Subject: Remote-control car with lifting canopy and dart launcher

Hello,

We make toys on our own moulding and assembly lines. For next year we want a remote-control sports car for children who play indoors. At the press of a button its canopy lifts, a launcher comes up and it fires five suction darts, one at a time. It should also have lamps front and rear, and sound. We plan 60,000 a year.

Shut, it must fit our shelf box, 380 x 180 x 120 mm inside, and it should weigh under 1 kg. It runs on hard floors and short carpet at 1 m/s or more, clears a 6 mm door strip and turns round in a hall 1.5 m wide.

The canopy should open within 2 seconds and stay up without using the battery. A finger caught under it must never feel more than 25 N. All five darts should be away within 5 seconds and reach a target 1.5 m off. The launcher must not fire while the canopy is shut, and the car must stop when it loses the radio signal.

EN 71-1 applies. It asks for suction darts at least 57 mm long. We also want no dart to leave with more than 0.08 J, and the launcher must not accept a toothpick or any other round stick of 2 mm or more. The car has to survive drops from 850 mm without shedding small parts.

It must work with our 2.4 GHz handset at 15 m, and with our charger, which is for 4.8 V nickel-metal hydride packs. One charge should give 30 minutes of play. Parents change the pack with a screwdriver, and the screw must not get lost.

Our lines test each mechanism on the bench before it goes into the car, so please divide the design that way.

Regards,
Product manager, vehicles

# The design

## What the play asks of the car

Four things move under power: rear wheels, steering, canopy and launcher. I size the drive for the full 1 kg. Taking rolling drag on carpet as 5% of the weight, it needs 1 x 9.81 x 0.05 = 0.5 N at the tyres. The hardest safety case is a finger under a closing canopy. The hardest launcher case is a full spring stroke going into one dart.

## Layout

The launcher stands in the middle, between two frames. The battery lies ahead of it in the floor, the drive is at the rear axle and the steering is in the nose. Wheelbase is 198 mm and tyres are 53 mm.

| Choice | Alternative | Why it loses |
|---|---|---|
| Canopy on a four-bar: two front arms, one rear link | Rear hinge | The canopy is 176 mm long with its windscreen. A hinge that presses 13 N at its front edge presses 13 x 176/30 = 76 N at 30 mm from the hinge |
| Revolving drum with one striker | Five sprung barrels | Five springs and five catches, all cocked by hand |
| Launcher tilted by the lift linkage | A motor of its own | Another 17 g motor, which could drive the muzzle into a shut canopy |
| Solid rear axle | Differential | More gears; a 1.1 m turning circle leaves 0.4 m of the hall for tyre scrub |
| Two-stage drive, 16:1 | One stage | With a 10-tooth pinion of module 0.6 the wheel is 96 mm across, larger than the tyre |

## Four motors against their loads

| Axis | Reduction | Needed | Available |
|---|---|---|---|
| Rear wheels, 260-size motor | 16:1 | 0.5 N at the tyres | 0.019 N m / 26.5 mm = 0.7 N rated, 2.5 N at stall |
| Steering, 130-size | 10.2:1 and a rack | 2.6 N of centring spring, plus tyre drag | 0.0115 N m / 2.5 mm x 0.9 = 4.1 N |
| Canopy, 130-size | 360:1 | about 0.03 N m | clutch slips at about 0.08 N m |
| Drum, 130-size | 262:1 | 0.10 to 0.14 N m | clutch slips at about 0.2 N m |

The needs and slip torques of canopy and drum are estimates, still to be tested. The intermediate gears turn on 2 mm steel pins and on the drum's 2 mm shaft. The 3.5 mm axle runs in two acetal bushes.

## Lifting without pinching

The arms are 52 mm long and the rear link 50 mm, and both swing about 50°. They carry the canopy up 37 mm and back 24 mm. A worm with a lead angle of 4.9° holds it without current.

A stalled motor could give 0.25 N m at the crank, so a sprung tooth clutch sits between gear and crank. It slips at 0.08 N m, where the rod carries 0.08/(0.00785 x sin 30°) = 20 N. On its 13.9 mm lever that puts 0.28 N m on the rear link, or about 13 N vertically at a reach of 22 mm. Without the clutch it would be 40 N. The canopy also tips by 4° as it closes, so its rear tip at first sinks only 13.9 mm per radian of the link and can press 0.28/0.0139 = 20 N. Near the shut position that falls to about 8 N. The clutch spring is 16 mm long when free; with one of 18 mm the clutch would slip at 0.11 N m and the tip would press 28 N, 3 N too much. Two leaf switches mark open and shut.

A pin at the link's tail runs in a slot of the launcher and tilts it 23° as the canopy rises.

## Five darts from one spring

Five ramps behind the drum push the striker back 12 mm. At each drop it hits the dart in line with it. The spring works between 2.3 and 4.9 N, so it stores (2.3 + 4.9)/2 x 0.012 = 0.043 J. No dart can leave with more than that.

Dart stems are three fins, and each mouth is three slots 1.25 mm wide. The largest round stick that passes is 1.44 mm. A switch stops the drum with the striker drawn back, clear of the darts' seats.

## Steering by stops

A motor drives the tie rod against moulded stops at 25° of lock, and a torsion spring centres it. A proportional servo would need a position sensor, and the hall can be turned in without one. A knob under the floor trims the straight position.

## Materials and processes

At 60,000 a year, moulds pay for nearly every shape. They ask for draft, even walls and pieces that part cleanly, so the housings of drive, steering and launcher split through their shafts.

| Pieces | Material | Process and what it asks |
|---|---|---|
| Body, canopy, chassis, covers, rims | ABS | Injection moulding; walls 1.6 to 2 mm, window edges leaning where mould halves shut |
| Launcher halves, grille | ABS | Moulded and painted |
| Muzzle ring | ABS | Moulded and chromed, bond face masked |
| Lenses | PS | Moulded, bonded; the tail lenses' pegs also melted over |
| Tyres, darts, mirrors | TPE | Moulded; soft enough to strip off cores and to bend in a knock |
| Most gears, knuckles, crank, striker | Acetal | Moulded; teeth all in one mould half |
| Pinions, worm, axle gear, crank gear, tie rod, rod, ramp wheel | PA6 | Moulded; runs against acetal |
| Rear axle; drum shaft | C10C; 23MnB4 steel | Cold headed, knurled, plated; the shaft also hardened |
| Springs | Spring steel | Coiled or bent |
| Board | FR4 | Parts on top: small ones reflowed, through-hole headers soldered from below |

Motors, pack, speaker, switches, lamps, plugs, pins and 47 screws are bought.

## Leads that survive a moving launcher

Motor, battery and power switch leads are 24 AWG and the others 28 AWG. All twelve pairs plug into one 56 x 40 mm board. The launcher's four leads leave through a notch about 20 mm below its tilt axis. Tilting moves the notch by 8 mm, so the leads have slack there. Lamp leads have slack, so that the body can lie beside the chassis. The aerial is a quarter wave, 31 mm.

## Bench units, then the car

Drive and steering go into the chassis under their covers, followed by the board. The lift gearbox and the launcher are each built and tested alone, then joined with the second frame into one turret, which drops in and is screwed from below. Body, arms, canopy, wheels and battery follow; the body brings its trim with it, bonded and with the pegs melted over inside. The battery door has a captive M3 screw in a brass insert.

## Check against the brief

| Target | Verdict |
|---|---|
| Box 380 x 180 x 120 mm | Met: 345 x 162 x 107 mm shut |
| Under 1 kg | To be tested: budget 720 g, pieces add up to about 820 g |
| 1 m/s | Met on paper: 9800 rpm/16 on 53 mm tyres is 1.7 m/s unloaded, and 1.7 x (1 - 0.5/2.5) = 1.4 m/s against the drag of carpet |
| 6 mm strip | Clearance met: 7.8 mm under the trim pointer, the lowest point. To be tested: climbing it, which from a standstill can take more than the 2.5 N at stall. With a run-up at 1 m/s a 1 kg car brings 1 x 1²/2 = 0.5 J, and rising 6 mm takes 1 x 9.81 x 0.006 = 0.06 J |
| 1.5 m hall | To be tested: 1.1 m by geometry, more with tyre slip |
| Canopy in 2 s, held unpowered | Met on paper: 122° at 150°/s is 0.8 s unloaded and 0.8/(1 - 0.03/0.25) = 0.9 s with the canopy's load; worm holds |
| Finger under 25 N | Not shown yet: 0.28/0.0139 = 20 N at the canopy's rear tip as closing starts, where it stands 27 mm up; about 13 N at the rear link. Each newton of the canopy's own weight adds 22/13.9 = 1.6 N at the tip. To be measured at the tip before any car is sold, since the clutch's friction is a guess; if it exceeds 25 N, the clutch needs a weaker spring. With the present spring the raised canopy yields to a push of about 11 N, with a weaker one to less |
| Five darts in 5 s | Met on paper: 360° at 220°/s is 1.64 s unloaded, and 1.64/(1 - 0.14/0.44) = 2.4 s while cocking, with 0.44 N m at stall |
| 1.5 m range | To be tested: 2 to 3 m expected |
| 57 mm darts; 0.08 J; 2 mm sticks | Met: 58 mm; 0.043 J at most; 1.44 mm. The rest of EN 71-1, such as the pull on the suction cups, is to be tested |
| 850 mm drops | To be tested. Bonded trim is what I'd watch first. If glue were the only hold of vents, tail lenses, deck panel and steering wheel, one failed bond would shed a small part. So the pegs of the first three stand 2 mm out behind the wall and are melted over, and the steering wheel's spigot is melted over behind a rib; that adds a step on the line. The head lenses have rims wider than their openings |
| Radio at 15 m | To be tested: about 20 m expected. The board's radio also needs the handset's protocol, which the buyer has yet to give |
| 4.8 V, 30 minutes | Met on paper: 700 mAh at 1 A, drive and steering together, is 42 minutes; 30 minutes allow 1.4 A, so 0.4 A is left for all else. Open: the charger's plug and current, to be asked of the buyer |
| Captive battery screw | Met: the 6 mm washer on its thread can't pass the door's 3.4 mm hole |
| Lamps front and rear, sound | In the model: two LEDs at each end and a 28 mm speaker. Their control belongs to the unwritten firmware |
| Firing lock, stop on lost signal | To be tested: both rest on controller firmware that is still to be written |
| Bench-tested units | Met for lift and launcher; missed for drive and steering, which are built into the chassis and tested there. Each needs a lower case of its own, screwed to the chassis in place of the floor there, at the cost of two more moulds and some weight. To be worked out: how the floor stays stiff round two such openings, where the cases are screwed down, and how the lower kingpin eyes, centring post and trim knob move over to the steering's case |

Trade-offs I accept:
- With a solid axle, the rear tyres scrub in turns: at full lock their paths differ by 144/425 = 34% of the mean.
- Nothing is sealed, so this is an indoor car.
- There are 56 different moulded pieces, which is a lot of tooling.

One weakness stays open. The centring spring gives 2.2 N at its weakest against an estimated 1.9 N of drag, so 0.3 N is left to straighten the tyres. That margin is thin, and so is the motor's: at full lock 4.1 - 2.6 = 1.5 N is left for tyre drag. Tyre drag must be measured on carpet before release; if it is over 0.3 N, the spring must be stiffer and the motor's 0.4 A limit raised with it.

The model that follows doesn't have the two lower cases yet. They hold up its release to the mouldmaker, because they change the chassis mould.

design.py (build123d, millimetres) builds the pieces and their assembly, and ends with product, the parts list, where each made piece names the folder of its shop programs. Its other words: bodies: what moves as one, the first standing still; joins: how the copies of a body hold; joints: a tree, each at 0 in the pose drawn; holds_by: the pair that keeps a setting, or hand, or load; flexible: thin and springy; stops: copies that meet at the end of a range; loops: pins that close a linkage; couples: gears, screws, belts and cables; followers: pushed along until they touch; rolls: how it runs on the floor; springs: their two ends; cables: drawn only; order: each copy with the way it comes from, and how far; show: about six seconds of the product at work; comes_out: pulls right out; along: threaded on before the wire is fixed; window: a spring in windows of both bodies; bends: pressed aside as the other moves; limbs: a latch, tab or flap that bends as part of its piece; yearly: how many are made in a year; spec: the ratings, loads, sizes and flows of such a product; drives: what moves each axis; tools: tool points with their payload. Part 1 of 5:

FILE: design.py
"""Remote-control car with a lifting canopy and a five-dart launcher. X forward, Y left, Z up, from the floor under the rear axle."""
import math
from functools import cache

from build123d import *


# ---- Moulding
WALL = 2  # body and chassis
CASE_WALL = 1.6  # covers, gear cases and canopy
DRAFT = 1
RIB_DRAFT = 0.6
GLUE_GAP = 0.1  # round a bonded insert
SCREW_D, SCREW_L, PILOT_D, CLEAR_D, BOSS_D = 2.6, 8, 2.1, 2.9, 5.5  # tapping screw 2.6 and its holes
HEAD_ROOM = 5.8  # counterbore for its head
DOWEL_D, DOWEL_H, DOWEL_PLAY = 4.2, 0.8, 0.06  # the ring on a screw boss that centres a cover
LEAD_IN = 0.4
CORNER_R, CASE_CORNER_R, ROOT_R = WALL / 2, CASE_WALL / 2, 0.5  # inside corners between walls, and the roots of ribs and bosses
SHUT_OFF = 3  # lean of a window's edge where the mould's halves shut on each other

# ---- Wheels
WHEELBASE = 198
TYRE_D, TYRE_W, TYRE_WALL, TYRE_SHOULDER = 53, 18, 2, 3
TREAD_COUNT, TREAD_W, TREAD_DEPTH = 60, 1, 0.6  # notches round each shoulder
AXLE_Z = TYRE_D / 2
FRONT_FACE_Y, REAR_FACE_Y = 68, 81  # outer faces of the wheels
RIM_D, RIM_LIP, RIM_WALL = 39.5, 1.2, 1.6
RIM_SEAT_D, TYRE_GRIP = 37, 0.9  # the tyre is stretched on
RIM_KEYS, RIM_KEY_W, RIM_KEY_H, RIM_HUMP = 4, 2, 0.8, 0.5  # ribs that drive the tyre, and the hump that keeps its bead
SPOKES, SPOKE_W, SPOKE_DEPTH, SPOKE_FORK, SPOKE_SPREAD = 5, 3.4, 4, 5, 16  # each pair forks from this radius and spreads by this angle
HUB_D, HUB_WELL_D, HUB_WELL = 11.5, 8, 4
STUB_D, STUB_END_D, HUB_LIP, HUB_END, HUB_DOG = 5.4, 3.9, 1.2, 15, 3

# ---- Body: the left half's facets, each through three corners
SILL_Z = 16
CROWN_R = 350  # bonnet and roof are curved across to this radius
BONNET_LINE = (160, 75), (253, 68)
COWL = (127, 65, 47), (143, 63, 69), (160, 0, 74)
NOSE_FACE = (254, 0, 68), (241, 63, 64), (261, 64, 41)
WING_SIDE = (127, 65.5, 16), (260, 64.5, 16), (241, 63, 64)
BUMPER = (277.5, 17, 16), (261.5, 64, 16), (261, 64, 41)
BUMPER_LEAN = (277.2, 17, 37), (261.1, 64, 41), (276.4, 17, 22)  # under its ridge the bumper leans back, as far as leaves it a full wall
BUMPER_FOOT = (275, 17, 23), (260, 60, 16), (280, 66, 16)
BUMPER_WALL = 3.6
DASH_FOOT = (130, 0, 33), (124, 65, 33), (127, 65, 53)
COWL_LIP_W, COWL_LIP_DROP = 5, 2.5  # the rebate on which the canopy shuts
SILL_SIDE = (55, 70, 16), (127, 65.5, 16), (55, 69, 47)
SILL_TOP = (55, 69, 46.5), (127, 65, 46.5), (55, 46, 49.5)
COCKPIT_SIDE = (40, 39.5, 32), (150, 39.5, 32), (40, 40.5, 57)
COCKPIT_Z = 32  # lower edge of the cockpit's walls
SHELF = ((30, 45, 57), (66, 45, 57), (66, 60, 56.5)), ((30, 63.5, 47), (67, 63.5, 47), (30, 62, 57)), ((69, 40, 47), (69, 62, 47), (66.5, 40, 57)), ((52, 41, 54), (66, 41, 51), (66, 58, 57))
DECK = (-60, 0, 75), (-20, 0, 75.5), (-20, 55, 75.5)
DECK_FALL = (-58, 62, 75), (-23, 80, 72), (-21, 55, 75.5)
HAUNCH_TOP = (-23, 80, 72), (37, 80, 57), (-21, 55, 75.5)
HAUNCH_SIDE = (-23, 81, 16), (60, 81, 16), (-23, 80, 72)
HAUNCH_FRONT = (44, 80, 54), (48, 71, 54), (64, 80, 16)
TAIL_SIDE = (-23, 81, 16), (-23, 80, 72), (-58, 65.5, 75)
TAIL_FACE = (-61, 0, 46), (-58, 66, 46), (-57.5, 66, 75)
TAIL_CUT = (-70, 58), (-57, 46), (-50, 36), (-44, 17), (-30, 19), (-30, 0), (-70, 0)  # in side view
HUMP_SIDE = (-19, 48, 75), (40, 52, 58), (35, 39, 100)
HUMP_BACK = (-19, 48, 75), (-24, 0, 75), (30, 0, 100)
HUMP_TOP = (30, 0, 100.5), (30, 40, 99), (62, 0, 98)
HUMP_FRONT = (42, 52, 58), (63, 28, 58), (40, 52, 100)
HUMP_GAP = 35.8, 22.2  # opening for launcher and rear link: its rear edge and half width, at the top
HUMP_NOTCH = 55, 38, 62  # cut away over the trunnions: from x, to y, up to z
SEAT_OUTLINE, SEAT_DEPTH = [(-19, 40), (-20, 55), (-6, 63), (20, 69), (60, 69), (60, 40)], 1.2  # recess on the haunch under the canopy
EDGE_R = 2
ARCH_Z, FRONT_ARCH_R, REAR_ARCH_R, ARCH_SPLAY = 24, 32, 30.5, 6
FLARE_Y, FLARE_LAND, FLARE_SLOPE = 67.5, 1.5, 1.4  # the front arch's flare widens inward by this slope
BEAD_LINE, BEAD_W, BEAD_H = [(52, 44), (123, 42.5), (134, 30), (164, 30)], 4.5, 1.1
WING_BEAD = [(126, 40), (140, 59.5)]  # its branch up the door's front edge
SKIRT_TOP, SPLITTER = 23.5, [(228, 60), (228, 67.5), (250, 67.5), (260, 63), (260, 60)]
MARKER, MARKER_DEPTH = [(236, 37.5), (247, 37.5), (245, 34), (236, 34)], 0.25
BONNET_SEAM = [(151, 54), (157, 59), (210, 58), (233, 43), (246, 35)]
NOSE_SEAMS, SEAM_W, SEAM_DEPTH = ([(246, 15), (252, 14), (258, 12)], [(253, 4), (260.5, 3.5)]), 0.7, 0.4
LOUVRE, LOUVRE_PITCH, LOUVRE_W, LOUVRE_DEPTH = ((194, 23), (179, 45)), 10.5, 2.2, 0.7
SILL_ROLL_AT = 44, 49.3  # the ribbed roll along each sill: y, z
SILL_ROLL = [(71, 81, 4.2), (81, 113, 3.4), (113, 124, 4.2)]  # from, to, radius
SILL_RIBS = 90.5, 7, 2.3, 1.3, 4.3  # first, count, pitch, width, radius
ARM_SLOT = [(54, 48.8), (66, 48.8), (66, 45), (70.5, 45), (70.5, 64), (66, 64), (66, 60.3), (54, 60.3)]  # the body lifts off over the upright arms
DASH_PADS = [(-12, 12, 141, 149, 1.5), (-9, 9, 134, 139, 1.2), (-38, -18, 137, 143, 1.2), (-40, -22, 131.5, 135, 1), (18, 26, 139, 145, 1.2), (39, 46, 135, 141, 1.2)]  # y from, y to, x from, x to, height
GRILLE_OUTLINE = [(262.5, 0), (246, 52), (264.5, 47), (277.5, 0)]
BUMPER_GAP, BUMPER_LEDGE = 17, ((272, 17, 37), (278, 17, 36.5), (266, 48, 40))
GRILLE_SINK, BEZEL_SINK, GRILLE_FLANGE, GRILLE_CHIN = 1, 0.5, 2.5, 24
GRILLE_SEAM, CHIN_STEP = [(265.5, 27.5), (269.5, 26)], (33.5, 0.5)  # the chin is set back under this height, by this much
HEAD_LENS = [(257.8, 19), (248.8, 48.5), (260, 45.5), (268, 17)]
HEAD_LAMP_AT, HEAD_LAMP_Z = (258, 33), 48.5
TAIL_LENS = ((-58, 66, 77), (-68, 57, 76.8), (-57, 49, 77)), ((-57.5, 66.5, 76), (-68, 57, 76), (-58, 66.5, 46)), ((-68, 57, 76), (-57, 48, 76), (-66.5, 57, 54)), ((-66.5, 57, 54), (-58, 66, 45.5), (-58, 49, 48))
TAIL_LAMP_X, TAIL_LAMP_AT, TAIL_PEG_AT = -55, (57, 67), (57, 58)  # y, z
VENT, VENT_T, VENT_DEPTH = [(44.2, 78), (47.2, 71), (65.5, 71.5), (63.5, 77)], 1, 0.7
VENT_PEGS, VENT_PEG_D = [(50, 74.5), (60, 74.5)], 1.6  # their places in plan
VENT_GATE_AT, VENT_RELIEF = (55, 74.5), (2, 3.5, 0.6)  # behind the vent's gate its recess is sunk further: length and width in plan, depth
REAR_WINDOW, PANEL_T = [(-23, 0), (-18, 47), (31, 38.5), (29, 0)], 1.2
REAR_WINDOW_HOLE = [(-16, 0), (-12, 40), (25, 33.5), (23, 0)]
DECK_PANEL, DECK_PEGS = [(-67.5, 0), (-62, 15), (-26, 15), (-26, 0)], (-52, -36)
DECK_LOUVRES = -50, 4, 5.5  # first, count, pitch
DECK_SPINE, DECK_BEVEL = (3, 0.5), (5, 0.9)  # half width and height; length and drop at the tail
BODY_SCREWS = [(-38, 52, 59), (100, 54, 34), (243, 30, 51)]  # x, y and the boss's end
LED_D, PEG_D, PEG_END = 3, 2.4, 2  # the small trim's pegs stand this far out behind the wall, and are melted over there
STEERING_WHEEL_AT, STEERING_WHEEL_TILT = (130.5, 32, 64), 15
STEERING_WHEEL_D, STEERING_WHEEL_RING, COLUMN_D, COLUMN_L = 25, 3, 7.5, 8
SPIGOT, SPIGOT_L, COLUMN_WINDOW = 3.6, 11, (5.3, 13)  # its window in the dashboard lies this far ahead of the wheel

# ---- Canopy, shut: the left half's facets
CANOPY_GAP = 0.7
ROOF_LINE = (42, 106.5), (116, 101.5)
DOOR = (54, 69.5, 47), (127, 66, 47), (142, 64.5, 69)
BELT = (142, 64.5, 69), (22, 69, 68), (80, 62.5, 72.5)
SIDE_GLASS = (36, 62, 72), (116, 63, 72), (47, 45, 101)
FRONT_QUARTER = (119, 63, 72), (100, 46.5, 100), (147, 55.5, 72)
REAR_QUARTER = (22, 68, 66), (-18, 54, 77), (30, 53, 88)
WINDSCREEN = (108, 42, 100), (117, 0, 102), (149, 53, 72)
FASTBACK = (41, 43, 104), (42, 0, 107), (-20, 54, 77.5)
CANOPY_ENDS, DOOR_FOOT = (-18, 146.5), 47.4  # the tips of its pillars; the level lower edge of its doors
CANOPY_NOTCH = [(-40, 0), (-40, 53), (-19, 49.5), (33, 40.5), (33, 0)]  # open over the rear window
PANES = [[(36, 72.5), (116, 72.5), (97.5, 98.5), (47, 100.5)], [(0, 78), (14, 73), (30.5, 72.5), (41, 100)], [(122.5, 72.5), (142, 72.5), (103.5, 98)]]  # in side view
SCREEN_OUTLINE, SCREEN_TIP = [(117.5, 0), (108.5, 41.5), (150, 52.5), (170, 0)], 158
GLASS_T, GLASS_SINK = 1.3, 0.6
LINING, LINING_FOOT = CASE_WALL + GLUE_GAP / 2, 70  # the glazing's depth under the canopy's skin, and its lower edge
GLASS_LINING = [(-4, 64), (-4, 53), (40, 43), (104, 42), (106, 39), (114, 0), (170, 0), (170, 64)]  # in plan
LINING_TRIM = [(-10, 72.3), (39.5, 100.4), (66, 100.4), (67, 110), (-10, 110)]  # in side view: what is cut off to give its upper edge a land
MIRROR_AT, MIRROR_T = (131, 60, 72), 3.6
MIRROR_BARB = 0.7, -2.2, -5.5  # on its peg, under the socket's inner edge: height, shoulder, foot of its lead-in
MIRROR = [(-2, 2.5), (8, 0.5), (12, 2), (12.5, 7), (10, 9), (-5.5, 10.5), (-6.5, 8.5)]  # outward and up from its root
CANOPY_TILT = 4  # nose up when raised
CANOPY_SHUT, CANOPY_RAISED = (127, 47), (103, 84)  # the door's lower front corner

# ---- Bought units
MOTOR_D, MOTOR_FLATS, MOTOR_L, MOTOR_CAP = 20.1, 15.1, 25, 5  # 130 can
DRIVE_MOTOR_D, DRIVE_MOTOR_L, DRIVE_MOTOR_KEY = 23.8, 26.9, (7.8, 3.3, 1.5)  # 260 can; half length, half width and height of its terminal block
MOTOR_BOSS, MOTOR_BOSS_H, SHAFT_D, SHAFT_L, MOTOR_TAB_X, MOTOR_TAB_L = 6.1, 1.6, 2, 9, 6.6, 3
CELL_D, PACK_L, PACK_H = 14.5, 51.5, 14.9  # AA cells; the pack with its tabs and sleeve
SPEAKER_D = 28  # outside diameter
SPEAKER_H = 5  # depth over all
SPEAKER_RIM = 2  # width of the gasket on the rim
SPEAKER_RIM_H = 0.6  # gasket thickness
SPEAKER_TRAY = 2.6  # basket depth, rim to floor
SPEAKER_FLOOR = 22  # diameter of the basket's floor
SPEAKER_CUP = 13.5  # magnet cup diameter
SPEAKER_VENT = 2.2  # vents in the floor
SWITCH_L, SWITCH_W, SWITCH_H, SWITCH_TRAVEL, SWITCH_PITCH = 12.7, 6.9, 8, 4, 4.7
LEAF_BASE, LEAF_L, LEAF_KINK = (5, 5, 5), 9, 1.6  # leaf switch: its block, and where and how high its blade is kinked
LEAF_PUSH = 1  # it closes after 0.5
PH = dict(width=5.9, height=4.8, back=1.35, mouth=6.25, end=8.25, pitch=2, pin=0.5, hole=0.75)  # JST PH, side entry, mated; lengths from its pins
XH = dict(width=7.4, height=6.1, back=2.3, mouth=9.2, end=11.5, pitch=2.5, pin=0.64, hole=1)  # JST XH, likewise
PLUG_GRIP = 0.04  # of a plug's friction lock in its header
PLUG_DEPTH = 4.5

# ---- Gears: 20 degree involutes; pinions are shifted out and wheels in by as much, and the backlash comes off the wheels
FINE, COARSE, PINION_TEETH, SHIFT, BACKLASH = 0.5, 0.6, 10, 0.3, 0.12
PIN_D, RUN_FIT, END_PLAY = 2, 0.15, 0.2  # gears, ramps, clutches and pivots are greased
GEAR_FIT = 0.1  # on steel pins: with all play taken up, each mesh keeps a contact ratio over 1.1
PRESS_FIT = 0.05  # on a knurl, or where walls shut the pin in
FINE_TEETH, FINE_WHEEL_W, FINE_PINION_W, FINE_MOTOR_PINION_W = 32, 2.5, 3.7, 4
FINE_CENTRES = FINE * (FINE_TEETH + PINION_TEETH) / 2
BIG_TEETH, WORM_WHEEL_TEETH, COARSE_WHEEL_W = 40, 30, 3
DRUM_TEETH, LAY_WHEEL_W, DRUM_GEAR_W = 25, 2.7, 5.5  # 30 MPa in these teeth when the drum's clutch slips
DRUM_GEAR_HUB = 4.6, 4  # it lengthens the seat on the knurl, and runs in the breech
BIG_CENTRES = COARSE * (BIG_TEETH + PINION_TEETH) / 2
WORM_PITCH_D, WORM_L, WORM_PLAIN, WORM_THREAD_W = 7, 14.5, 4.5, 0.96

# ---- Chassis
FLOOR_Z = 10
FLOOR_TOP = FLOOR_Z + WALL
FLOOR = [(-46, 0), (-46, 58), (36, 58), (44, 63), (125, 61.5), (160, 60), (166, 33), (230, 33), (236, 59), (254, 59), (269, 14), (269, 0)]
TUB_Z, TAIL_PANEL_TOP, TAIL_PANEL_T = 19, (-57, 46), 1.7
OUTRIGGER_ROOT = 26, 32, 34  # half length, y from, to
POST_D, LOW_POST_Z = 9, 15  # hollow posts for the screws that go in from below
BAY, BAY_TOP = (106.5, 162, -31, 40), 27.1  # x from, to, y from, to
PACK_X, PACK_Y, PACK_W, PACK_PLAY = 135.7, -0.7, 3 * CELL_D + PACK_H, 0.3  # the battery's middle and width
DOOR_T, DOOR_TABS, DOOR_TAB_W, DOOR_SCREW, DOOR_SWING = 1.8, (PACK_Y - CELL_D, PACK_Y + CELL_D), 7, (169, 0), 18
DOOR_CUP_D, DOOR_WELL, DOOR_WELL_D, DOOR_NOTCH = 9.6, 2.5, 6.2, (10, 2.2)  # the cup sinks the screw's head; a nail lifts the door by the notch
DOOR_SCREW_D, DOOR_SCREW_L, DOOR_SCREW_HEAD = 3, 8, (5.6, 2.4)  # ISO 7045 M3
RETAINER_D, RETAINER_T, INSERT_D, INSERT_L = 6, 0.5, 4, 5.7  # the washer that keeps that screw in the door, and the brass insert that it runs in
DOOR_SEAT_Z = FLOOR_Z + DOOR_WELL + DOOR_T
INSERT_Z = DOOR_SEAT_Z + RETAINER_T + 0.1
WIRE_CLIPS, WIRE_SLOT = [(30, 42), (30, -38), (30, -51), (138, -38), (138, -55)], 2.2  # forks on the floor that hold the leads and their slack
BOARD_AT, BOARD_SIZE, BOARD_HOLES = (84, 0, 18), (40, 56, 1.6), [(-16, 15.4), (-16, -15.4), (16, 0)]
BOARD_CORNER, SOCKET_PITCH, SOCKET_INSET, AERIAL_AT = 2, 7.2, 6.5, (17.5, -16)
SPEAKER_AT, SPEAKER_Z = (38, 0), 13
SWITCH_AT = 84, -50
COCKPIT_FLOOR, COCKPIT_FLOOR_Z = (64, 132, 41.5), 31.8  # x from, to, half width; its top
TROUGH, TROUGH_LEAN = (104, 13, 27.5), 20  # under the launcher: to x, half width, its top; the lean of its sides
COCKPIT_SCREWS, COCKPIT_BOSS_Z = [(61, 39), (112, 49)], 23
FLOOR_RIBS, FLOOR_SEAMS = (17, 4, 5.5, 3.6, 0.8), (98, 114)  # first, count, pitch, width, height; where they are broken

# ---- Rear drive
AXLE_D, AXLE_L = 3.5, 135
AXLE_SEAT_D, AXLE_SEAT_L = 3, 7.9  # its ends are stepped down, so that gear and bushes pass over their knurls
DRIVE_MOTOR_Y, DRIVE_ROOM_Y = -14, (-26.7, -15.8)
DRIVE_PINION_W, DRIVE_GEAR_HUB, AXLE_GEAR_W = 5, 1.5, 4.5
BUSH_D, BUSH_Y, BUSH_RIB, BUSH_FLANGE = 6, 58.4, 2.4, (8, 1)
REAR_HUB_D, REAR_HUB_NOSE = 8.4, (6.6, 1)  # its collar, and the narrower nose that bears on the bush, so that the gate's vestige runs free
DRIVE_SCREWS = [(8.6, 51.2), (8.6, -51.2), (-8.6, 51.2), (-8.6, -51.2), (-26, -33.3), (-11.4, 6)]
DRIVE_DOWELS = DRIVE_SCREWS[4:]

# ---- Steering
KINGPIN_Y, STEER_LOCK, STEER_ARM = 44, 25, 14
KNUCKLE_Z, KINGPIN_D, TRUNNION_D, TRUNNION_L, STEER_PEG_D = (14, 36), 5, 3.6, 3.4, 3
KINGPIN_EYE_D, KINGPIN_EYE_T = 9.4, 3
COVER_WING = [(181, 29), (195.5, 49.2), (200.5, 49.2), (225, 32)]  # carries the upper eye
KINGPINS = (WHEELBASE, KINGPIN_Y), (WHEELBASE, -KINGPIN_Y)
TIE_ROD_X, TIE_ROD_Z, TIE_GUIDE_Y, RACK_TEETH = (208, 213.2), (19.7, 22.7), 26.5, 11
STEER_TRAVEL = STEER_ARM * math.sin(math.radians(STEER_LOCK))
STEER_TURN = math.degrees(STEER_TRAVEL / (FINE * PINION_TEETH / 2))  # of the rack's pinion
STEER_GEARS = (216.2, FINE_CENTRES), (220.2, 0)  # front face and y of the gear on the rack, and of the one before it, whose pinion the rack passes
STEER_MOTOR_X, STEER_MOTOR_Y, STEER_PIN_X = 223.1, -FINE_CENTRES, (205.8, 221.8)
STEER_COVER_Z = KNUCKLE_Z[1] + END_PLAY
STEER_SCREWS = [(186, 25), (220.5, -28.7), (186, -25), (220.5, 28.7)]
STEER_DOWELS = STEER_SCREWS[:2]
CENTRING_Y, CENTRING_POST_X, TRIM_X, CENTRING_PEG = -12, 187, 200, 6
CENTRING_WIRE, CENTRING_TURNS, CENTRING_PITCH, CENTRING_LEG, CENTRING_Z, CENTRING_PRELOAD = 0.75, 4.5, 0.85, 27, 14, 100  # 2.2 to 2.6 N on the tie rod; drag with the motor 1.9 N, the motor's push 4.1 N
TRIM_D, TRIM_THROW, TRIM_TOP, TRIM_FLANGE_R, TRIM_FLANGE_TOP = 10, 0.4, 19, 7.7, 13.2
TRIM_CLICKS, CLICK_D, CLICK_R = 24, 1.6, 8.1  # notches in the flange, under a degree of steering each, and the pip that drops into them
PAWL_L, PAWL_W, PAWL_SLOT, PAWL_PRELOAD = 11, 1.4, 1.5, 0.1  # the sprung tongue in the floor that carries the pip

# ---- Lift: points are (x, z)
FRONT_EYE_SHUT, REAR_EYE_SHUT = (116.5, 68), (82, 91)  # on the canopy
FRONT_PIVOT_X, REAR_PIVOT_X, LINK_TAIL = 65, 33, 16
LINK_PIN_D, CRANK_PIN_D, EYE_PLAY = 3, 4, 0.25
ARM_Y, ARM_T, ARM_W = 52.5, 2.8, 7.5
ARM_POST_X, ARM_POST_T, ARM_POST_HEAD, ARM_POST_HEAD_T = 59, 3, 9.6, 5.8
LINK_Y, LINK_W, LINK_HUB_W, LINK_COLLAR, LINK_JOURNAL, LINK_CORE = (14.5, 17.5), 7, 12, 7.6, 5, 2.4
EYE_R, EYE_T, EYE_GAP, PIN_GRIP = 4.4, 2, 0.25, 0.04  # the canopy's closed eyes, a pair round each link, and their grip on its grooved pin
TAIL_PIN_L, LINK_BOSS, LIFT_PIN_Y = 45, 3.2, (22.9, 40.9)  # the link's bearings stand this far out of the frames
FRAME_Y, FRAME_T, FRAME_RIM, FRAME_FEET = 24, 1.8, 5, (22, 52)
FRAME = [(17, 15), (57, 15), (61.5, 48), (60.5, 55), (39, 83.5), (27, 92.3), (22, 92.3), (18.5, 89.5), (12, 76), (12, 68), (17, 45)]
FRAME_TIE_AT = 24, 87.5
CRANK_AT, LIFT_GEAR_AT, WORM_WHEEL_AT = (33, 48), (21, 57), (9, 57)
CRANK_LEAD = 30  # raised and shut, the crank rests this far short of dead centre: about 11 N on the canopy turns it through the clutch
LIFT_MOTOR_X, LIFT_MOTOR_Y, WORM_CENTRES = -2.5, 36, 12.4
LIFT_CASE = [(-31.5, 34.3), (38, 34.3), (46.3, 42), (46.3, 51.5), (43, 57), (37, 61.6), (26, 67.2), (3, 67.2), (-1.5, 62), (-1.5, 54.9), (-31.5, 54.9)]  # its inside
LIFT_CASE_Y, LIFT_SCREWS = 43.7, [(-12, 58.2), (42.1, 33.6), (15, 31)]
LIFT_DOWELS = LIFT_SCREWS[:2]
DOWEL_SLOT, LIFT_PIN_PLAY = 0.6, 0.25  # the cover's second seat is so much longer toward the first; its room round the gears' pins, which the case alone locates
LIFT_PINION_W, CRANK_GEAR_W = 4.7, 3.5
CRANK_T, CRANK_JOURNAL, SPINDLE_D, SPINDLE_FLAT = 3, 13, 7, 6.2
CRANK_PIN_L = 6  # the rod's whole eye stays on it, however the rod floats and leans
CLUTCH_TOOTH_H, CLUTCH_FLANK = 0.7, 45
LIFT_CLUTCH = 6, 4.4, 6.1  # teeth, inner and outer radius; slips at 0.08 N m, lifting takes 0.03 and the motor gives 0.25
CLUTCH_SPRING = dict(wire=0.8, outer=9.6, active_coils=4.5, free_length=16)  # 6.3 to 7.3 N; a stronger one lets the canopy press too hard on a finger
CAM_Y, CAM_JOURNAL, CAM_R, CAM_LOBE = (41, 46.3, 49.3), 10, 5.5, 7.3  # spring seat, inner and outer face
CAM_LAG = 16  # each lobe's crest stops this far short of its switch, which closes on the flank as the crank comes to the end of its swing

# ---- Launcher: its own x runs along the barrels from the trunnions, z is up
LAUNCHER_AT, LAUNCHER_TILT = (56, 51), 22.5
BARREL_X, BARREL_R = (6.5, 47.5), 18
BARREL_COLLARS = [(6.5, 10, 22), (6.5, 30, 20), (27.5, 30, 21)]  # from, to, radius
BARREL_RIBS, BARREL_RIB_R, BARREL_RIB_W, BARREL_SPIKE = (-63, 8, 18), 21.4, 4.2, 3.5  # first angle, count, step
BARREL_SCALLOPS, SCALLOP_X, SCALLOP_W = (-54, -18, 18, 54), 15, (8, 2.6)  # points of the rear collar: angles, tip, width at root and tip
MUZZLE_T, MUZZLE_BORE = 2, 30
DRUM_DISC_D = MUZZLE_BORE - 0.3
BORES, BORE_RING, TUBE_D, TUBE_X, DRUM_DISC_X = 5, 10, 7.6, (26.2, 55), (46.5, 48.5)
DRUM_HUB_D, DRUM_GRIP, DRUM_PLAY = 6, 0.05, 0.9  # the grip on the shaft's knurls; the drum gives way backward when its clutch slips
DRUM_SCREWS, DRUM_SCREW_RING, DRUM_BOSS_D = (36, 180, 324), 12.2, 5  # they hold the ramp wheel to the drum
TUBE_PLAY = 0.45  # of the five tubes in the ramp wheel, which the shaft centres
DRUM_GATE_FLAT = 0.6  # depth of the flat on the disc's rim that sinks the gate's vestige
DRUM_CLUTCH = 5, 3.2, 5.5  # teeth, inner and outer radius; slips at 0.2 N m, cocking takes 0.1 to 0.14 and the motor gives 0.44
DRUM_SPRING, CLUTCH_HUB = dict(wire=1, outer=9.6, active_coils=7.5, free_length=28), (7.2, 11.8)  # 24 to 26 N; the hub's diameter and length
DART_L, DART_TIP_X, CUP_D, DART_NECK_D, DART_STEM_D, DART_BORE = 58, 69.5, 11.5, 7.4, 4.8, 5  # EN 71-1 asks for 57 at least
DART_FIN, KEY_SLOT, KEY_L = 1, 1.25, 6  # the stem is three fins, and each mouth three slots that take no round thing of 1.5 or more
DART_PIP_L, DART_PIP_GRIP, DART_PIP_AT = 2.4, 0.15, 3.5  # a pip on each fin holds it in the bore with about 2 N
DART_FLIGHT = 150  # the first stretch of its flight
TRUNNION, LUG_D = 6, 11
BREECH_Y = 10.3  # half width of the inside
BULKHEAD_X, SPRING_SEAT_X, BREECH_END_X = -23, -23.6, -45.8
STRIKER_BAY = [(BULKHEAD_X, -18.3), (6.5, -18.3), (6.5, 18.3), (BULKHEAD_X, 18.3)]
GEAR_BAY = [(BREECH_END_X, -9.2), (-37, -9.2), (-33, -14.6), (BULKHEAD_X - CASE_WALL, -14.6), (BULKHEAD_X - CASE_WALL, 19.5), (BREECH_END_X, 19.5)]
LAUNCHER_SCREWS = [(1, 22.4), (-41, -13.4), (-10, -22.4), (-49.9, 8)]
LAUNCHER_DOWELS, LEAD_NOTCH = LAUNCHER_SCREWS[:2], (3.7, 6.4, 2.4)  # where the halves meet, for all four leads: x from, to, half width
FIRST_GEAR_X, GEAR_STEP, DRUM_SHAFT_X = -26.5, 3.2, (-48.8, 46.2)
DRUM_SEAT_D, DRUM_SEAT_L = 1.8, DRUM_GEAR_W + DRUM_GEAR_HUB[1]  # the shaft's rear end is stepped down, so that the loose gears pass over its knurl
RAMP_R, RAMP_LOW_X, STRIKER_TRAVEL, RAMP_RISE, RAMP_DROP = (15.6, 17.8), 24.5, 12, (4, 63), 64  # degrees from the bore
RAMP_ROOM, GUIDE_GAP = 0.6, 2.6  # round the ramp wheel, which swells; between bulkhead and striker guides, for the switch's leads
STRIKER_T, STRIKER_X, STRIKER_Z, STRIKER_RAILS = 4, (-2, 10), (7.2, 18.1), 8.5  # fired
STRIKER_OVERRUN, STRIKER_SHOE = 4.5, (5.5, 20.2)  # it follows the soft dart this far; length and top of the shoe that guides its finger
STRIKER_PARK = 6  # the drum switch is closed from this far back until the drop
STRIKER_SPRING, STRIKER_SPRING_Z = dict(wire=0.55, outer=8, active_coils=10, free_length=32), 12.5  # 2.3 to 4.9 N, 0.043 J stored; a dart takes 0.02 J and flies 2 to 3 m
STRIKER_GUIDE_Z, TANG_RIB = 17.4, 1.8  # underside of the upper guide, a step in the roof; the ribs of the spring's tang


# ================================================================ Features that the mouldings share
LOW = Align.CENTER, Align.CENTER, Align.MIN


def polar(r, degrees, about=(0, 0)):
    return about[0] + r * math.cos(math.radians(degrees)), about[1] + r * math.sin(math.radians(degrees))


def bearing(a, b):
    return math.degrees(math.atan2(b[1] - a[1], b[0] - a[0]))


def slope(degrees):
    return math.tan(math.radians(degrees))


def grown(outline, by):
    """A polygon with each side moved outward, corners mitred."""
    sense = math.copysign(1, sum(a[0] * b[1] - b[0] * a[1] for a, b in zip(outline, [*outline[1:], outline[0]])))
    out = []
    for a, b, c in zip([outline[-1], *outline], outline, [*outline[1:], outline[0]]):
        n, m = polar(1, bearing(a, b) - 90 * sense), polar(1, bearing(b, c) - 90 * sense)
        k = by / (1 + n[0] * m[0] + n[1] * m[1])
        out.append((b[0] + k * (n[0] + m[0]), b[1] + k * (n[1] + m[1])))
    return out


def across(half):
    """The whole of an outline whose half starts and ends on the centre line."""
    return [*half, *[(x, -y) for x, y in half[-2:0:-1]]]


def stripe(line, width):
    """The outline of a band along a line of points."""
    sides = []
    for k, p in enumerate(line):
        before, after = bearing(*line[max(k - 1, 0):][:2]), bearing(*line[min(k, len(line) - 2):][:2])
        reach = width / 2 / math.cos(math.radians(after - before) / 2)
        sides.append([polar(s * reach, (before + after) / 2 + 90, p) for s in (1, -1)])
    return [a for a, _ in sides] + [b for _, b in sides[::-1]]


def prism(outline, z0, z1, draft=0.0, on=Plane.XY):
    """A polygon at z0, drawn in by the draft on its way to z1."""
    with BuildPart() as part:
        with BuildSketch(on.offset(z0)):
            Polygon(*outline, align=None)
        if draft:
            with BuildSketch(on.offset(z1)):
                Polygon(*grown(outline, -abs(z1 - z0) * slope(draft)), align=None)
            loft(ruled=True)
        else:
            extrude(amount=z1 - z0, dir=on.z_dir)
    return part.part


def round_ended(outline, mouth, floor, draft, radius, on=Plane.XY):
    """The room in a case: a prism with all its edges rounded but those of its mouth."""
    with BuildPart() as part:
        add(prism(outline, mouth, floor, draft, on))
        fillet(part.edges() - edges_on(part, on.offset(mouth)), radius)
    return part.part


def edges_on(shape, plane):
    return shape.edges().filter_by(lambda e: all(abs(plane.to_local_coords(e @ t).Z) < 1e-4 for t in (0, 0.5, 1)))


def roots(shape, floor):
    """The edges along which walls, ribs and bosses stand on a floor."""
    return ShapeList(e for face in shape.faces() if floor.to_local_coords(face.bounding_box().center()).Z > 0.01 for e in edges_on(face, floor))


def rooted(standing, floor, radius=ROOT_R):
    """Ribs or bosses with a fillet round their roots, on a skin that sinks into the floor."""
    with BuildPart() as part:
        add(standing)
        box, margin = floor.to_local_coords(part.part).bounding_box(), radius + 0.1
        add(slab(box.min.X - margin, box.max.X + margin, box.min.Y - margin, box.max.Y + margin, 0, -0.5, on=floor))
        fillet(roots(part, floor), radius)
    return part.part


def slab(x0, x1, y0, y1, z0, z1, draft=0.0, on=Plane.XY):
    return prism([(x0, y0), (x1, y0), (x1, y1), (x0, y1)], z0, z1, draft, on)


def peg(at, d, z0, z1, draft=0.0, on=Plane.XY):
    """A boss, pin or hole of diameter d at z0, drawn in by the draft on its way to z1."""
    foot, height = Plane(on.from_local_coords((*at, z0)), on.x_dir, on.z_dir * math.copysign(1, z1 - z0)), abs(z1 - z0)
    return Solid.make_cone(d / 2, d / 2 - height * slope(draft), height, foot) if draft else Solid.make_cylinder(d / 2, height, foot)


def pilot(at, mouth, end, on=Plane.XY):
    """A cored hole for a tapping screw."""
    return peg(at, PILOT_D + 0.06, mouth, end, RIB_DRAFT, on)


def pointed(at, d, z0, z1, on=Plane.XY):
    """A journal or pin with a chamfered end at z1."""
    neck = z1 - math.copysign(0.75 * LEAD_IN, z1 - z0)
    return peg(at, d, z0, neck, on=on) + peg(at, d, neck, z1, 45, on)


def lead_in(at, d, face, inward, on=Plane.XY):
    """The chamfer at the mouth of a bore."""
    return peg(at, d + 2 * LEAD_IN, face, face + inward * (LEAD_IN + 0.1), 45, on)


def dowel(at, face, outward, on=Plane.XY):
    return pointed(at, DOWEL_D, face, face + outward * DOWEL_H, on)


def dowel_seat(at, face, inward, on=Plane.XY):
    return peg(at, DOWEL_D + DOWEL_PLAY, face, face + inward * DOWEL_H, on=on)


def turned(profile, on=Plane.XY):
    """A half section of (radius, height) points, revolved."""
    with BuildPart() as part:
        with BuildSketch(Plane.XZ):
            Polygon(*profile, align=None)
        revolve(axis=Axis.Z)
    return on * part.part


SIDE = Plane.XZ  # sketches in side view; its height runs along -y
FRONT = Plane.YZ  # sketches in front view; its height runs along +x


def facet(corners, inside=(100, 0, -200), inset=0.0):
    """The plane through three corners, facing away from a point inside."""
    a, b, c = map(Vector, corners)
    normal = (b - a).cross(c - a).normalized()
    return Plane(a, z_dir=normal * math.copysign(1, normal.dot(a - Vector(inside)))).offset(-inset)


def height(plane, x, y):
    n, o = plane.z_dir, plane.origin
    return o.Z - (n.X * (x - o.X) + n.Y * (y - o.Y)) / n.Z


def crown(line, inset=0.0):
    """All that lies under a panel which is curved across and straight along its centre line."""
    along = Vector(line[1][0] - line[0][0], 0, line[1][1] - line[0][1]).normalized()
    down = Vector(along.Z, 0, -along.X)
    return Solid.make_cylinder(CROWN_R - inset, 600, Plane(Vector(line[0][0], 0, line[0][1]) + down * CROWN_R - along * 300, down, along))


def faceted(planes, x0=-100, x1=300, y0=0, z0=0, under=None):
    """A block trimmed by facets."""
    with BuildPart() as part:
        add(slab(x0, x1, y0, 100, z0, 150))
        for plane in planes:
            split(bisect_by=plane, keep=Keep.BOTTOM)
        if under:
            add(under, mode=Mode.INTERSECT)
    return part.part


def column(outline, z, draft):
    """An upright prism that has this outline at height z and is drawn in upward."""
    return prism(grown(outline, 40 * slope(draft)), z - 40, z + 40, draft)


def layer(plane, outline, top, bottom, draft=0.0):
    """What lies over an outline in plan, on the left side, between two depths under a facet."""
    with BuildPart() as part:
        add(column(outline, height(plane.offset(-top), *(sum(c) / len(outline) for c in zip(*outline))), draft) if draft else prism(outline, 0, 150))
        for limit, keep in ((plane.offset(-top), Keep.BOTTOM), (plane.offset(-bottom), Keep.TOP), (Plane.XZ, Keep.BOTTOM)):
            split(bisect_by=limit, keep=keep)
    return part.part


def both_sides(half):
    with BuildPart() as part:
        add(half)
        mirror(about=Plane.XZ)
    return part.part


def other_hand(shape):
    with BuildPart() as part:
        mirror(shape, about=Plane.XZ)
    return part.part


# ================================================================ The lift linkage, worked out from the canopy's two places
def raised(point):
    return polar(math.dist(point, CANOPY_SHUT), bearing(CANOPY_SHUT, point) + CANOPY_TILT, CANOPY_RAISED)


def pivot_for(eye, x):
    """A link's fixed pivot lies as far from its eye when shut as when raised."""
    up = raised(eye)
    return x, (eye[1] + up[1]) / 2 - (x - (eye[0] + up[0]) / 2) * (up[0] - eye[0]) / (up[1] - eye[1])


def crank_angle(pin):
    """Where the crank points when the rod's other end is at this place."""
    span = math.dist(CRANK_AT, pin)
    return bearing(CRANK_AT, pin) - math.degrees(math.acos((span ** 2 + CRANK_R ** 2 - ROD_L ** 2) / (2 * span * CRANK_R)))


FRONT_EYE, REAR_EYE = raised(FRONT_EYE_SHUT), raised(REAR_EYE_SHUT)
FRONT_PIVOT, REAR_PIVOT = pivot_for(FRONT_EYE_SHUT, FRONT_PIVOT_X), pivot_for(REAR_EYE_SHUT, REAR_PIVOT_X)
ARM_L, LINK_L = math.dist(FRONT_PIVOT, FRONT_EYE), math.dist(REAR_PIVOT, REAR_EYE)
LINK_SWING = bearing(REAR_PIVOT, REAR_EYE) - bearing(REAR_PIVOT, REAR_EYE_SHUT)
TAIL_PIN, TAIL_PIN_SHUT = (polar(-LINK_TAIL, bearing(REAR_PIVOT, eye), REAR_PIVOT) for eye in (REAR_EYE, REAR_EYE_SHUT))
SPAN_RAISED, SPAN_SHUT = (math.dist(CRANK_AT, pin) ** 2 for pin in (TAIL_PIN, TAIL_PIN_SHUT))
STRETCHED, FOLDED = (math.sqrt((SPAN_SHUT + SPAN_RAISED + side * (SPAN_SHUT - SPAN_RAISED) / math.cos(math.radians(CRANK_LEAD))) / 2) for side in (1, -1))  # rod and crank in line
ROD_L, CRANK_R = (STRETCHED + FOLDED) / 2, (STRETCHED - FOLDED) / 2
CRANK_ANGLE = crank_angle(TAIL_PIN)
CRANK_PIN = polar(CRANK_R, CRANK_ANGLE, CRANK_AT)
CRANK_TO_SHUT = crank_angle(TAIL_PIN_SHUT) - CRANK_ANGLE
SLOT_RAISED = polar(math.dist(LAUNCHER_AT, TAIL_PIN), bearing(LAUNCHER_AT, TAIL_PIN) - LAUNCHER_TILT)  # the tail pin in the launcher's slot
SLOT_SHUT = -math.sqrt(math.dist(LAUNCHER_AT, TAIL_PIN_SHUT) ** 2 - SLOT_RAISED[1] ** 2), SLOT_RAISED[1]
ARM_SWING = bearing(FRONT_PIVOT, FRONT_EYE) - bearing(FRONT_PIVOT, FRONT_EYE_SHUT)
TILT_SWING = LAUNCHER_TILT - bearing(LAUNCHER_AT, TAIL_PIN_SHUT) + bearing((0, 0), SLOT_SHUT)
FRAME_OUT = FRAME_Y + FRAME_T
CRANK_GEAR_Y = FRAME_OUT + 0.5  # its inner face
LIFT_GEAR_Y = CRANK_GEAR_Y + LIFT_PINION_W + COARSE_WHEEL_W  # outer faces
WORM_WHEEL_Y = LIFT_MOTOR_Y + COARSE_WHEEL_W / 2
WORM_Z = WORM_WHEEL_AT[1] - WORM_CENTRES
CLUTCH_SPRING_L = CAM_Y[0] - CRANK_GEAR_Y - CRANK_GEAR_W
FRAME_FOOT_Y = FRAME_OUT + BOSS_D / 2 - 0.5
ARM_POST_Y = ARM_Y + ARM_T / 2 + 0.3  # its inner face


# ================================================================ Body
IN_NOSE, IN_SILL, IN_TAIL, IN_HUMP, IN_CABIN = (200, 20, 30), (60, 52, 30), (0, 20, 40), (20, 10, 70), (80, 10, 60)


def arch(x, r, y):
    """A wheel arch in side view: a half round on splayed legs."""
    a, b = polar(r, ARCH_SPLAY, (x, ARCH_Z)), polar(r, 180 - ARCH_SPLAY, (x, ARCH_Z))
    with BuildSketch(SIDE.offset(-y)) as outline:
        with BuildLine():
            ThreePointArc(a, (x, ARCH_Z + r), b)
            Polyline(b, (b[0] - b[1] * slope(ARCH_SPLAY), 0), (a[0] + a[1] * slope(ARCH_SPLAY), 0), a)
        make_face()
    return outline.sketch


def flare(inset, z0):
    deep = 8
    r = FRONT_ARCH_R + FLARE_LAND + FLARE_SLOPE * inset - inset * math.hypot(1, FLARE_SLOPE)
    with BuildPart() as part:
        loft([arch(WHEELBASE, r + FLARE_SLOPE * (deep - inset), FLARE_Y - deep), arch(WHEELBASE, r, FLARE_Y - inset)], ruled=True)
        split(bisect_by=Plane.XY.offset(z0), keep=Keep.TOP)
        add(crown(BONNET_LINE, inset + 1.5), mode=Mode.INTERSECT)
    return part.part


def soft_edges(block, keep_sharp, radius=EDGE_R):
    """Rounds a block's edges, but for those on the centre line, on its underside or on the facets named."""
    sharp = [Plane.XZ, Plane.XY.offset(block.bounding_box().min.Z), *keep_sharp]
    with BuildPart() as part:
        add(block)
        fillet([e for e in part.edges() if not any(all(abs(p.to_local_coords(e @ t).Z) < 1e-4 for t in (0, 0.5, 1)) for p in sharp)], radius)
    return part.part


def cowl_lip(inset=0.0, z0=SILL_Z):
    """Dashboard, with the rebate on which the canopy shuts."""
    drop = inset + COWL_LIP_DROP
    return faceted([facet(WING_SIDE, IN_NOSE, drop), facet(COWL, IN_NOSE, inset - COWL_LIP_W), facet(DASH_FOOT, IN_NOSE, inset)], x1=175 + inset, z0=z0, under=crown(BONNET_LINE, drop))


@cache
def body_volume(inset=0.0):
    """The left half as a solid: its outside, or with an inset the room in it."""
    z0 = SILL_Z - 2 * inset
    nose = faceted([*[facet(f, IN_NOSE, inset) for f in (WING_SIDE, NOSE_FACE, COWL)], facet(BUMPER, IN_NOSE, inset * BUMPER_WALL / WALL)], z0=z0, under=crown(BONNET_LINE, inset))
    tail = faceted([facet(f, IN_TAIL, inset) for f in (DECK, DECK_FALL, HAUNCH_TOP, HAUNCH_SIDE, HAUNCH_FRONT, TAIL_SIDE, TAIL_FACE)], z0=z0)
    hump = faceted([facet(f, IN_HUMP, inset) for f in (HUMP_SIDE, HUMP_BACK, HUMP_TOP, HUMP_FRONT)], x0=-30, x1=70 + inset, z0=50 - inset)
    sill = faceted([facet(f, IN_SILL, inset) for f in (SILL_SIDE, SILL_TOP, COCKPIT_SIDE)], x0=45 - 2 * inset, x1=150 + inset, z0=z0)
    lip = cowl_lip(inset, z0)
    if not inset:
        nose = soft_edges(nose, [facet(COWL), facet(BUMPER)])
        tail = soft_edges(tail, [facet(f) for f in (DECK, DECK_FALL, TAIL_FACE, TAIL_SIDE)])
    elif inset == WALL:  # the inside corners
        nose, tail, hump, sill, lip = (soft_edges(block, [], CORNER_R) for block in (nose, tail, hump, sill, lip))
    with BuildPart() as part:
        add(tail)
        add(slab(69 + inset, 120, -1, 45, 0, 100), mode=Mode.SUBTRACT)
        add(layer(facet(HAUNCH_TOP, IN_TAIL), grown(SEAT_OUTLINE, inset), -5, SEAT_DEPTH + inset), mode=Mode.SUBTRACT)
        add(faceted([facet(COCKPIT_SIDE, (60, 0, 40), -inset), facet(HUMP_FRONT, IN_NOSE, -inset)], x0=20, y0=-1), mode=Mode.SUBTRACT)
        add(hump)
        add(faceted([facet(f, IN_SILL, inset) for f in (*SHELF, COCKPIT_SIDE)], x0=41 - 2 * inset, z0=40 - inset))
        add(sill)
        add([nose, lip, flare(inset, z0)])
    return part.part

def side_relief(outline, rise):
    """A raised band on sill and front wing, with sloping edges."""
    with BuildPart() as part:
        add(prism(grown(outline, 2), -63, -73, 11, SIDE))
        add(faceted([facet(SILL_SIDE, IN_SILL, -rise)], y0=63, z0=SILL_Z) + faceted([facet(WING_SIDE, IN_NOSE, -rise)], y0=63, z0=SILL_Z), mode=Mode.INTERSECT)
        add(faceted([facet(SILL_SIDE, IN_SILL, 1)], x1=135), mode=Mode.SUBTRACT)
    return part.part


def sill_roll():
    first, count, pitch, width, radius = SILL_RIBS
    with BuildPart() as part:
        add([peg(SILL_ROLL_AT, 2 * r, x0, x1, on=FRONT) for x0, x1, r in SILL_ROLL])
        add([peg(SILL_ROLL_AT, 2 * radius, first + k * pitch, first + k * pitch + width, on=FRONT) for k in range(count)])
        split(bisect_by=facet(COCKPIT_SIDE, IN_SILL, 0.1), keep=Keep.BOTTOM)
        split(bisect_by=facet(SILL_TOP, IN_SILL, 1), keep=Keep.TOP)
    return part.part


def grille_opening():
    """Left half, in plan: the grille's outline, and the gap in the bumper ahead of it."""
    a, b, c, d = GRILLE_OUTLINE
    corner = c[0] + (d[0] - c[0]) * (1 - BUMPER_GAP / c[1]), BUMPER_GAP
    return [a, b, c, corner, (290, BUMPER_GAP + 1), (290, 0)]


def over_ledge(by=0.0, draft=0.0):
    """The room over the bumper's ledge, ahead of the grille."""
    x, y = GRILLE_OUTLINE[2]
    return layer(facet(BUMPER_LEDGE), grown([(x - 1, y + 0.5), (274, 48), (285, 10), (273, 10)], by), -10, 0, draft)


@cache
def body_outside():
    """The left half as the mould's cavity and side slide shape it, before it is hollowed."""
    nose, (x, y), (long, wide, deep) = facet(NOSE_FACE, IN_NOSE), VENT_GATE_AT, VENT_RELIEF
    louvres = [[(x + k * LOUVRE_PITCH, y) for x, y in LOUVRE] for k in range(3)]
    with BuildPart() as part:
        add(body_volume())
        fillet(edges_on(part, facet(HUMP_SIDE)).sort_by(SortBy.LENGTH)[-1], CORNER_R)  # the hump's foot
        add(side_relief(stripe(BEAD_LINE, BEAD_W - 2), BEAD_H))
        add(side_relief(stripe(WING_BEAD, BEAD_W - 2.5), BEAD_H - 0.2))
        add(side_relief([(60, 10), (163, 10), (163, SKIRT_TOP - 1), (60, SKIRT_TOP - 1)], BEAD_H))
        add(prism(SPLITTER, SILL_Z, SKIRT_TOP - 1, 12) - body_volume(WALL))
        add(sill_roll())
        add([prism(stripe(line, LOUVRE_W), 60, 80) - crown(BONNET_LINE, LOUVRE_DEPTH) for line in louvres], mode=Mode.SUBTRACT)
        add(prism(stripe(BONNET_SEAM, SEAM_W), 55, 80) - crown(BONNET_LINE, SEAM_DEPTH), mode=Mode.SUBTRACT)
        add([prism(stripe(line, SEAM_W), 50, 80) - faceted([nose.offset(-SEAM_DEPTH)], under=crown(BONNET_LINE, SEAM_DEPTH)) for line in NOSE_SEAMS], mode=Mode.SUBTRACT)
        add(prism(MARKER, -60, -70, on=SIDE) - faceted([facet(WING_SIDE, IN_NOSE, MARKER_DEPTH)]), mode=Mode.SUBTRACT)
        add(layer(facet(HAUNCH_FRONT, IN_TAIL), VENT, -1, VENT_DEPTH), mode=Mode.SUBTRACT)
        add(layer(vent_seat(), rectangle(x - long / 2, x + long / 2, y - wide / 2, y + wide / 2), -1, deep), mode=Mode.SUBTRACT)
        add(over_ledge(), mode=Mode.SUBTRACT)
    return part.part


def under_bumper():
    """What the bumper's lean and its rising foot take away."""
    return faceted([facet(BUMPER_LEAN, (300, 40, 20))], x0=255, y0=-1) + faceted([facet(BUMPER_FOOT)], x0=250, y0=-1)


def dash_pads():
    dash = facet(COWL, IN_NOSE, -COWL_LIP_W)
    pads = []
    for y0, y1, x0, x1, rise in DASH_PADS:
        for side in (1, -1):
            near, far = sorted((max(side * y0, 0), max(side * y1, 0)))
            if far > near:
                pad = layer(dash, [(x0, near), (x1, near), (x1, far), (x0, far)], -rise, 0.5)
                pads.append(pad if side > 0 else other_hand(pad))
    return pads


def column_window():
    """Where the steering wheel's spigot passes through the dashboard."""
    x, y, _ = STEERING_WHEEL_AT
    return slab(x + COLUMN_WINDOW[0], x + COLUMN_WINDOW[1], y - (SPIGOT + GLUE_GAP) / 2, y + (SPIGOT + GLUE_GAP) / 2, 50, 75)


def column_socket():
    """Two cheeks under the dashboard to which the spigot is bonded, and a rib that it lies against and behind which its end is melted over."""
    (x, y, z), near, far = STEERING_WHEEL_AT, *COLUMN_WINDOW
    half, stop = (SPIGOT + GLUE_GAP) / 2, z - far * slope(STEERING_WHEEL_TILT) + SPIGOT / 2 + GLUE_GAP
    cheeks = [slab(x + near, x + COLUMN_L + SPIGOT_L, *sorted((y + side * half, y + side * (half + 1.3))), stop - 5, 80, -RIB_DRAFT) for side in (1, -1)]
    return [rib & body_volume(WALL / 2) for rib in (*cheeks, slab(x + far + 0.2, x + far + CASE_WALL, y - half - 1, y + half + 1, stop, 80, -RIB_DRAFT))]


@cache
def body_underside():
    """What is cut out of the left half from below."""
    notch_x, notch_y, notch_z = HUMP_NOTCH
    with BuildPart() as arches:
        extrude(arch(0, REAR_ARCH_R, 58), amount=-30)
        extrude(arch(WHEELBASE, FRONT_ARCH_R, 55), amount=-20)
    cockpit = [slab(10, 140, -5, 46, 0, COCKPIT_Z, DRAFT), slab(10, 135, -5, 59, 0, COCKPIT_Z - 0.5, DRAFT), slab(120, 140, -5, 63, 0, COCKPIT_Z - 1, DRAFT)]  # its walls end at its floor
    notches = [slab(20, 72, -5, notch_y, 0, notch_z, 3), slab(20, notch_x, -5, 52, 0, 54.5, 3)]  # for trunnions and lift gearbox
    return [under_bumper(), *arches.solids(), prism(TAIL_CUT, 1, -90, on=SIDE), *cockpit, *notches]


def body_openings():
    """In the left half: the slot for the arm, the gap for the launcher, and the grille's opening."""
    gap_x, gap_y = HUMP_GAP
    return [prism(ARM_SLOT, 44, 59, -SHUT_OFF), slab(gap_x, 80, -5, gap_y, 101, COCKPIT_Z - 2, -SHUT_OFF), column(across(grille_opening()), 45, RIB_DRAFT)]


@cache
def make_body():
    ledge = faceted([facet(BUMPER_LEDGE), facet(BUMPER, IN_NOSE, 0.5), facet(NOSE_FACE, IN_NOSE, 0.5)], x0=260, y0=10) & layer(facet(BUMPER_LEDGE), [(262, 50), (274, 50), (285, 10), (272, 10)], -1, WALL)
    with BuildPart() as half:
        add(body_outside())
        add(body_volume(WALL), mode=Mode.SUBTRACT)
        add(ledge)
        add(round_ended(rectangle(SILL_ROLL[0][0] + WALL, SILL_ROLL[-1][1] - WALL, SILL_ROLL_AT[0] - 1.6, SILL_ROLL_AT[0] + 1.8), 46, SILL_ROLL_AT[1] + 1.4, 3, CORNER_R), mode=Mode.SUBTRACT)  # the roll is hollow
        for cut in (*body_underside(), *body_openings(), prism(across(REAR_WINDOW_HOLE), 72, 104)):
            add(cut, mode=Mode.SUBTRACT)
        for x, y, z in BODY_SCREWS:
            add(peg((x, y), BOSS_D, z, 80, -RIB_DRAFT) & body_volume(WALL / 2))
            add(pilot((x, y), z, z + 13), mode=Mode.SUBTRACT)
        add([peg(TAIL_LAMP_AT, LED_D + GLUE_GAP, -65, -55, on=FRONT), peg(TAIL_PEG_AT, PEG_D + GLUE_GAP, -65, -55, on=FRONT), *vent_peg_holes()], mode=Mode.SUBTRACT)
    with BuildPart() as body:
        add(both_sides(half.part))
        add(dash_pads())
        add([column_window(), *[peg((x, 0), PEG_D + GLUE_GAP, 70, 80) for x in DECK_PEGS]], mode=Mode.SUBTRACT)
        add(column_socket())
    return body.part


def lens_opening(by):
    return column(grown(HEAD_LENS, by), HEAD_LAMP_Z + 3, DRAFT)


def make_grille():
    nose = facet(NOSE_FACE, IN_NOSE)
    whole = grown(across(GRILLE_OUTLINE), -0.3)
    a, b, c, d = whole[:4]
    chin = d[0] + (c[0] - d[0]) * (BUMPER_GAP - 0.5) / c[1], BUMPER_GAP - 0.5
    skirt = lambda end: across([(d[0], 0), end, (end[0] - WALL, end[1]), (d[0] - WALL, 0)])
    flange = [(a[0] - GRILLE_FLANGE, 0), (b[0] - GRILLE_FLANGE - 1, b[1] + GRILLE_FLANGE), (b[0] + 2, b[1] + GRILLE_FLANGE), (c[0] - 3, c[1] + 3), (c[0] - 4, c[1] - 2), (b[0] + 2, b[1] - 2), (a[0] + 1, 0)]
    with BuildPart() as half:
        add(layer(nose, whole, GRILLE_SINK, WALL + 1, RIB_DRAFT))
        add(layer(nose, flange, WALL + GLUE_GAP / 2, WALL + 1.5))  # bonded under the nose
        add(layer(nose, grown(HEAD_LENS, 1.2), BEZEL_SINK, WALL, DRAFT))  # bezel
        add(layer(nose, across([(a[0] + 1, 0), (a[0] - 0.5, 6), (d[0] - 1.5, 2.5), (d[0] - 0.5, 0)]), GRILLE_SINK - 0.8, WALL, DRAFT))  # prow
        add([prism(skirt(end), 42, foot, RIB_DRAFT) & faceted([nose.offset(-WALL)]) for end, foot in ((c, 36), (chin, GRILLE_CHIN))])  # the chin stands in the bumper's gap
        fillet(edges_on(half, nose.offset(-WALL - 1)).filter_by(lambda e: e.length > c[1] / 2 and e.center().X > c[0]).sort_by(Axis.X)[0], CORNER_R)  # behind the skirt
        add([lens_opening(GLUE_GAP), layer(nose, grown(HEAD_LENS, 1.1), WALL + 1, WALL + 4)], mode=Mode.SUBTRACT)
        add(layer(nose, stripe(GRILLE_SEAM, SEAM_W), 0, GRILLE_SINK + SEAM_DEPTH), mode=Mode.SUBTRACT)
        add(prism(across([(d[0] - CHIN_STEP[1], 0), (2 * chin[0] - d[0] - CHIN_STEP[1], 2 * chin[1]), (290, 2 * chin[1]), (290, 0)]), CHIN_STEP[0], GRILLE_CHIN - 1, -RIB_DRAFT), mode=Mode.SUBTRACT)
    return both_sides(half.part)


def make_head_lens_left():
    nose = facet(NOSE_FACE, IN_NOSE)
    with BuildPart() as lens:
        add(layer(nose, grown(HEAD_LENS, 1), GRILLE_SINK - 0.6, WALL + 1.1) & lens_opening(0))
        add(layer(nose, grown(HEAD_LENS, 0.9), WALL + 1.05, WALL + 2.05) - lens_opening(-1.6))  # rim, bonded under the grille
        add(peg(HEAD_LAMP_AT, BOSS_D, HEAD_LAMP_Z - 2, 60, -RIB_DRAFT) & faceted([nose.offset(-WALL)]))  # lamp socket
        add(peg(HEAD_LAMP_AT, LED_D + GLUE_GAP, HEAD_LAMP_Z - 2, HEAD_LAMP_Z + 2.6), mode=Mode.SUBTRACT)
    return lens.part


def make_head_lens_right():
    return other_hand(make_head_lens_left())


def make_tail_lens_left():
    inside, wall = (-60, 57, 65), 1.4
    seat = facet(TAIL_FACE, (-100, 57, 60))
    with BuildPart() as lens:
        add(faceted([seat, *[facet(f, inside) for f in TAIL_LENS]]))
        add(faceted([seat.offset(1), *[facet(f, inside, wall) for f in TAIL_LENS]]), mode=Mode.SUBTRACT)
        add(peg(TAIL_PEG_AT, PEG_D, -56, -65.6, -0.5, FRONT) - slab(-60, -50, 40, 70, 50, 70))
        add(peg(TAIL_PEG_AT, PEG_D, -60, PEG_END - 56.2, on=FRONT))  # the body's wall ends at -56.2
    return lens.part


def make_tail_lens_right():
    return other_hand(make_tail_lens_left())


def vent_seat():
    return facet(HAUNCH_FRONT, IN_TAIL, VENT_DEPTH)


def vent_gate():
    """On the left vent's back, in its own coordinates."""
    return vent_seat().to_local_coords(Vector(*VENT_GATE_AT, height(vent_seat(), *VENT_GATE_AT)))


def vent_peg_holes():
    """Upright, as the mould opens, and long enough for the pegs, which lean."""
    seat = vent_seat()
    lean = bearing((0, 0), (seat.z_dir.X, seat.z_dir.Y))
    return [layer(seat, stripe([polar(0.5, lean, at), polar(-1.7, lean, at)], VENT_PEG_D + GLUE_GAP), -1, WALL) for at in VENT_PEGS]
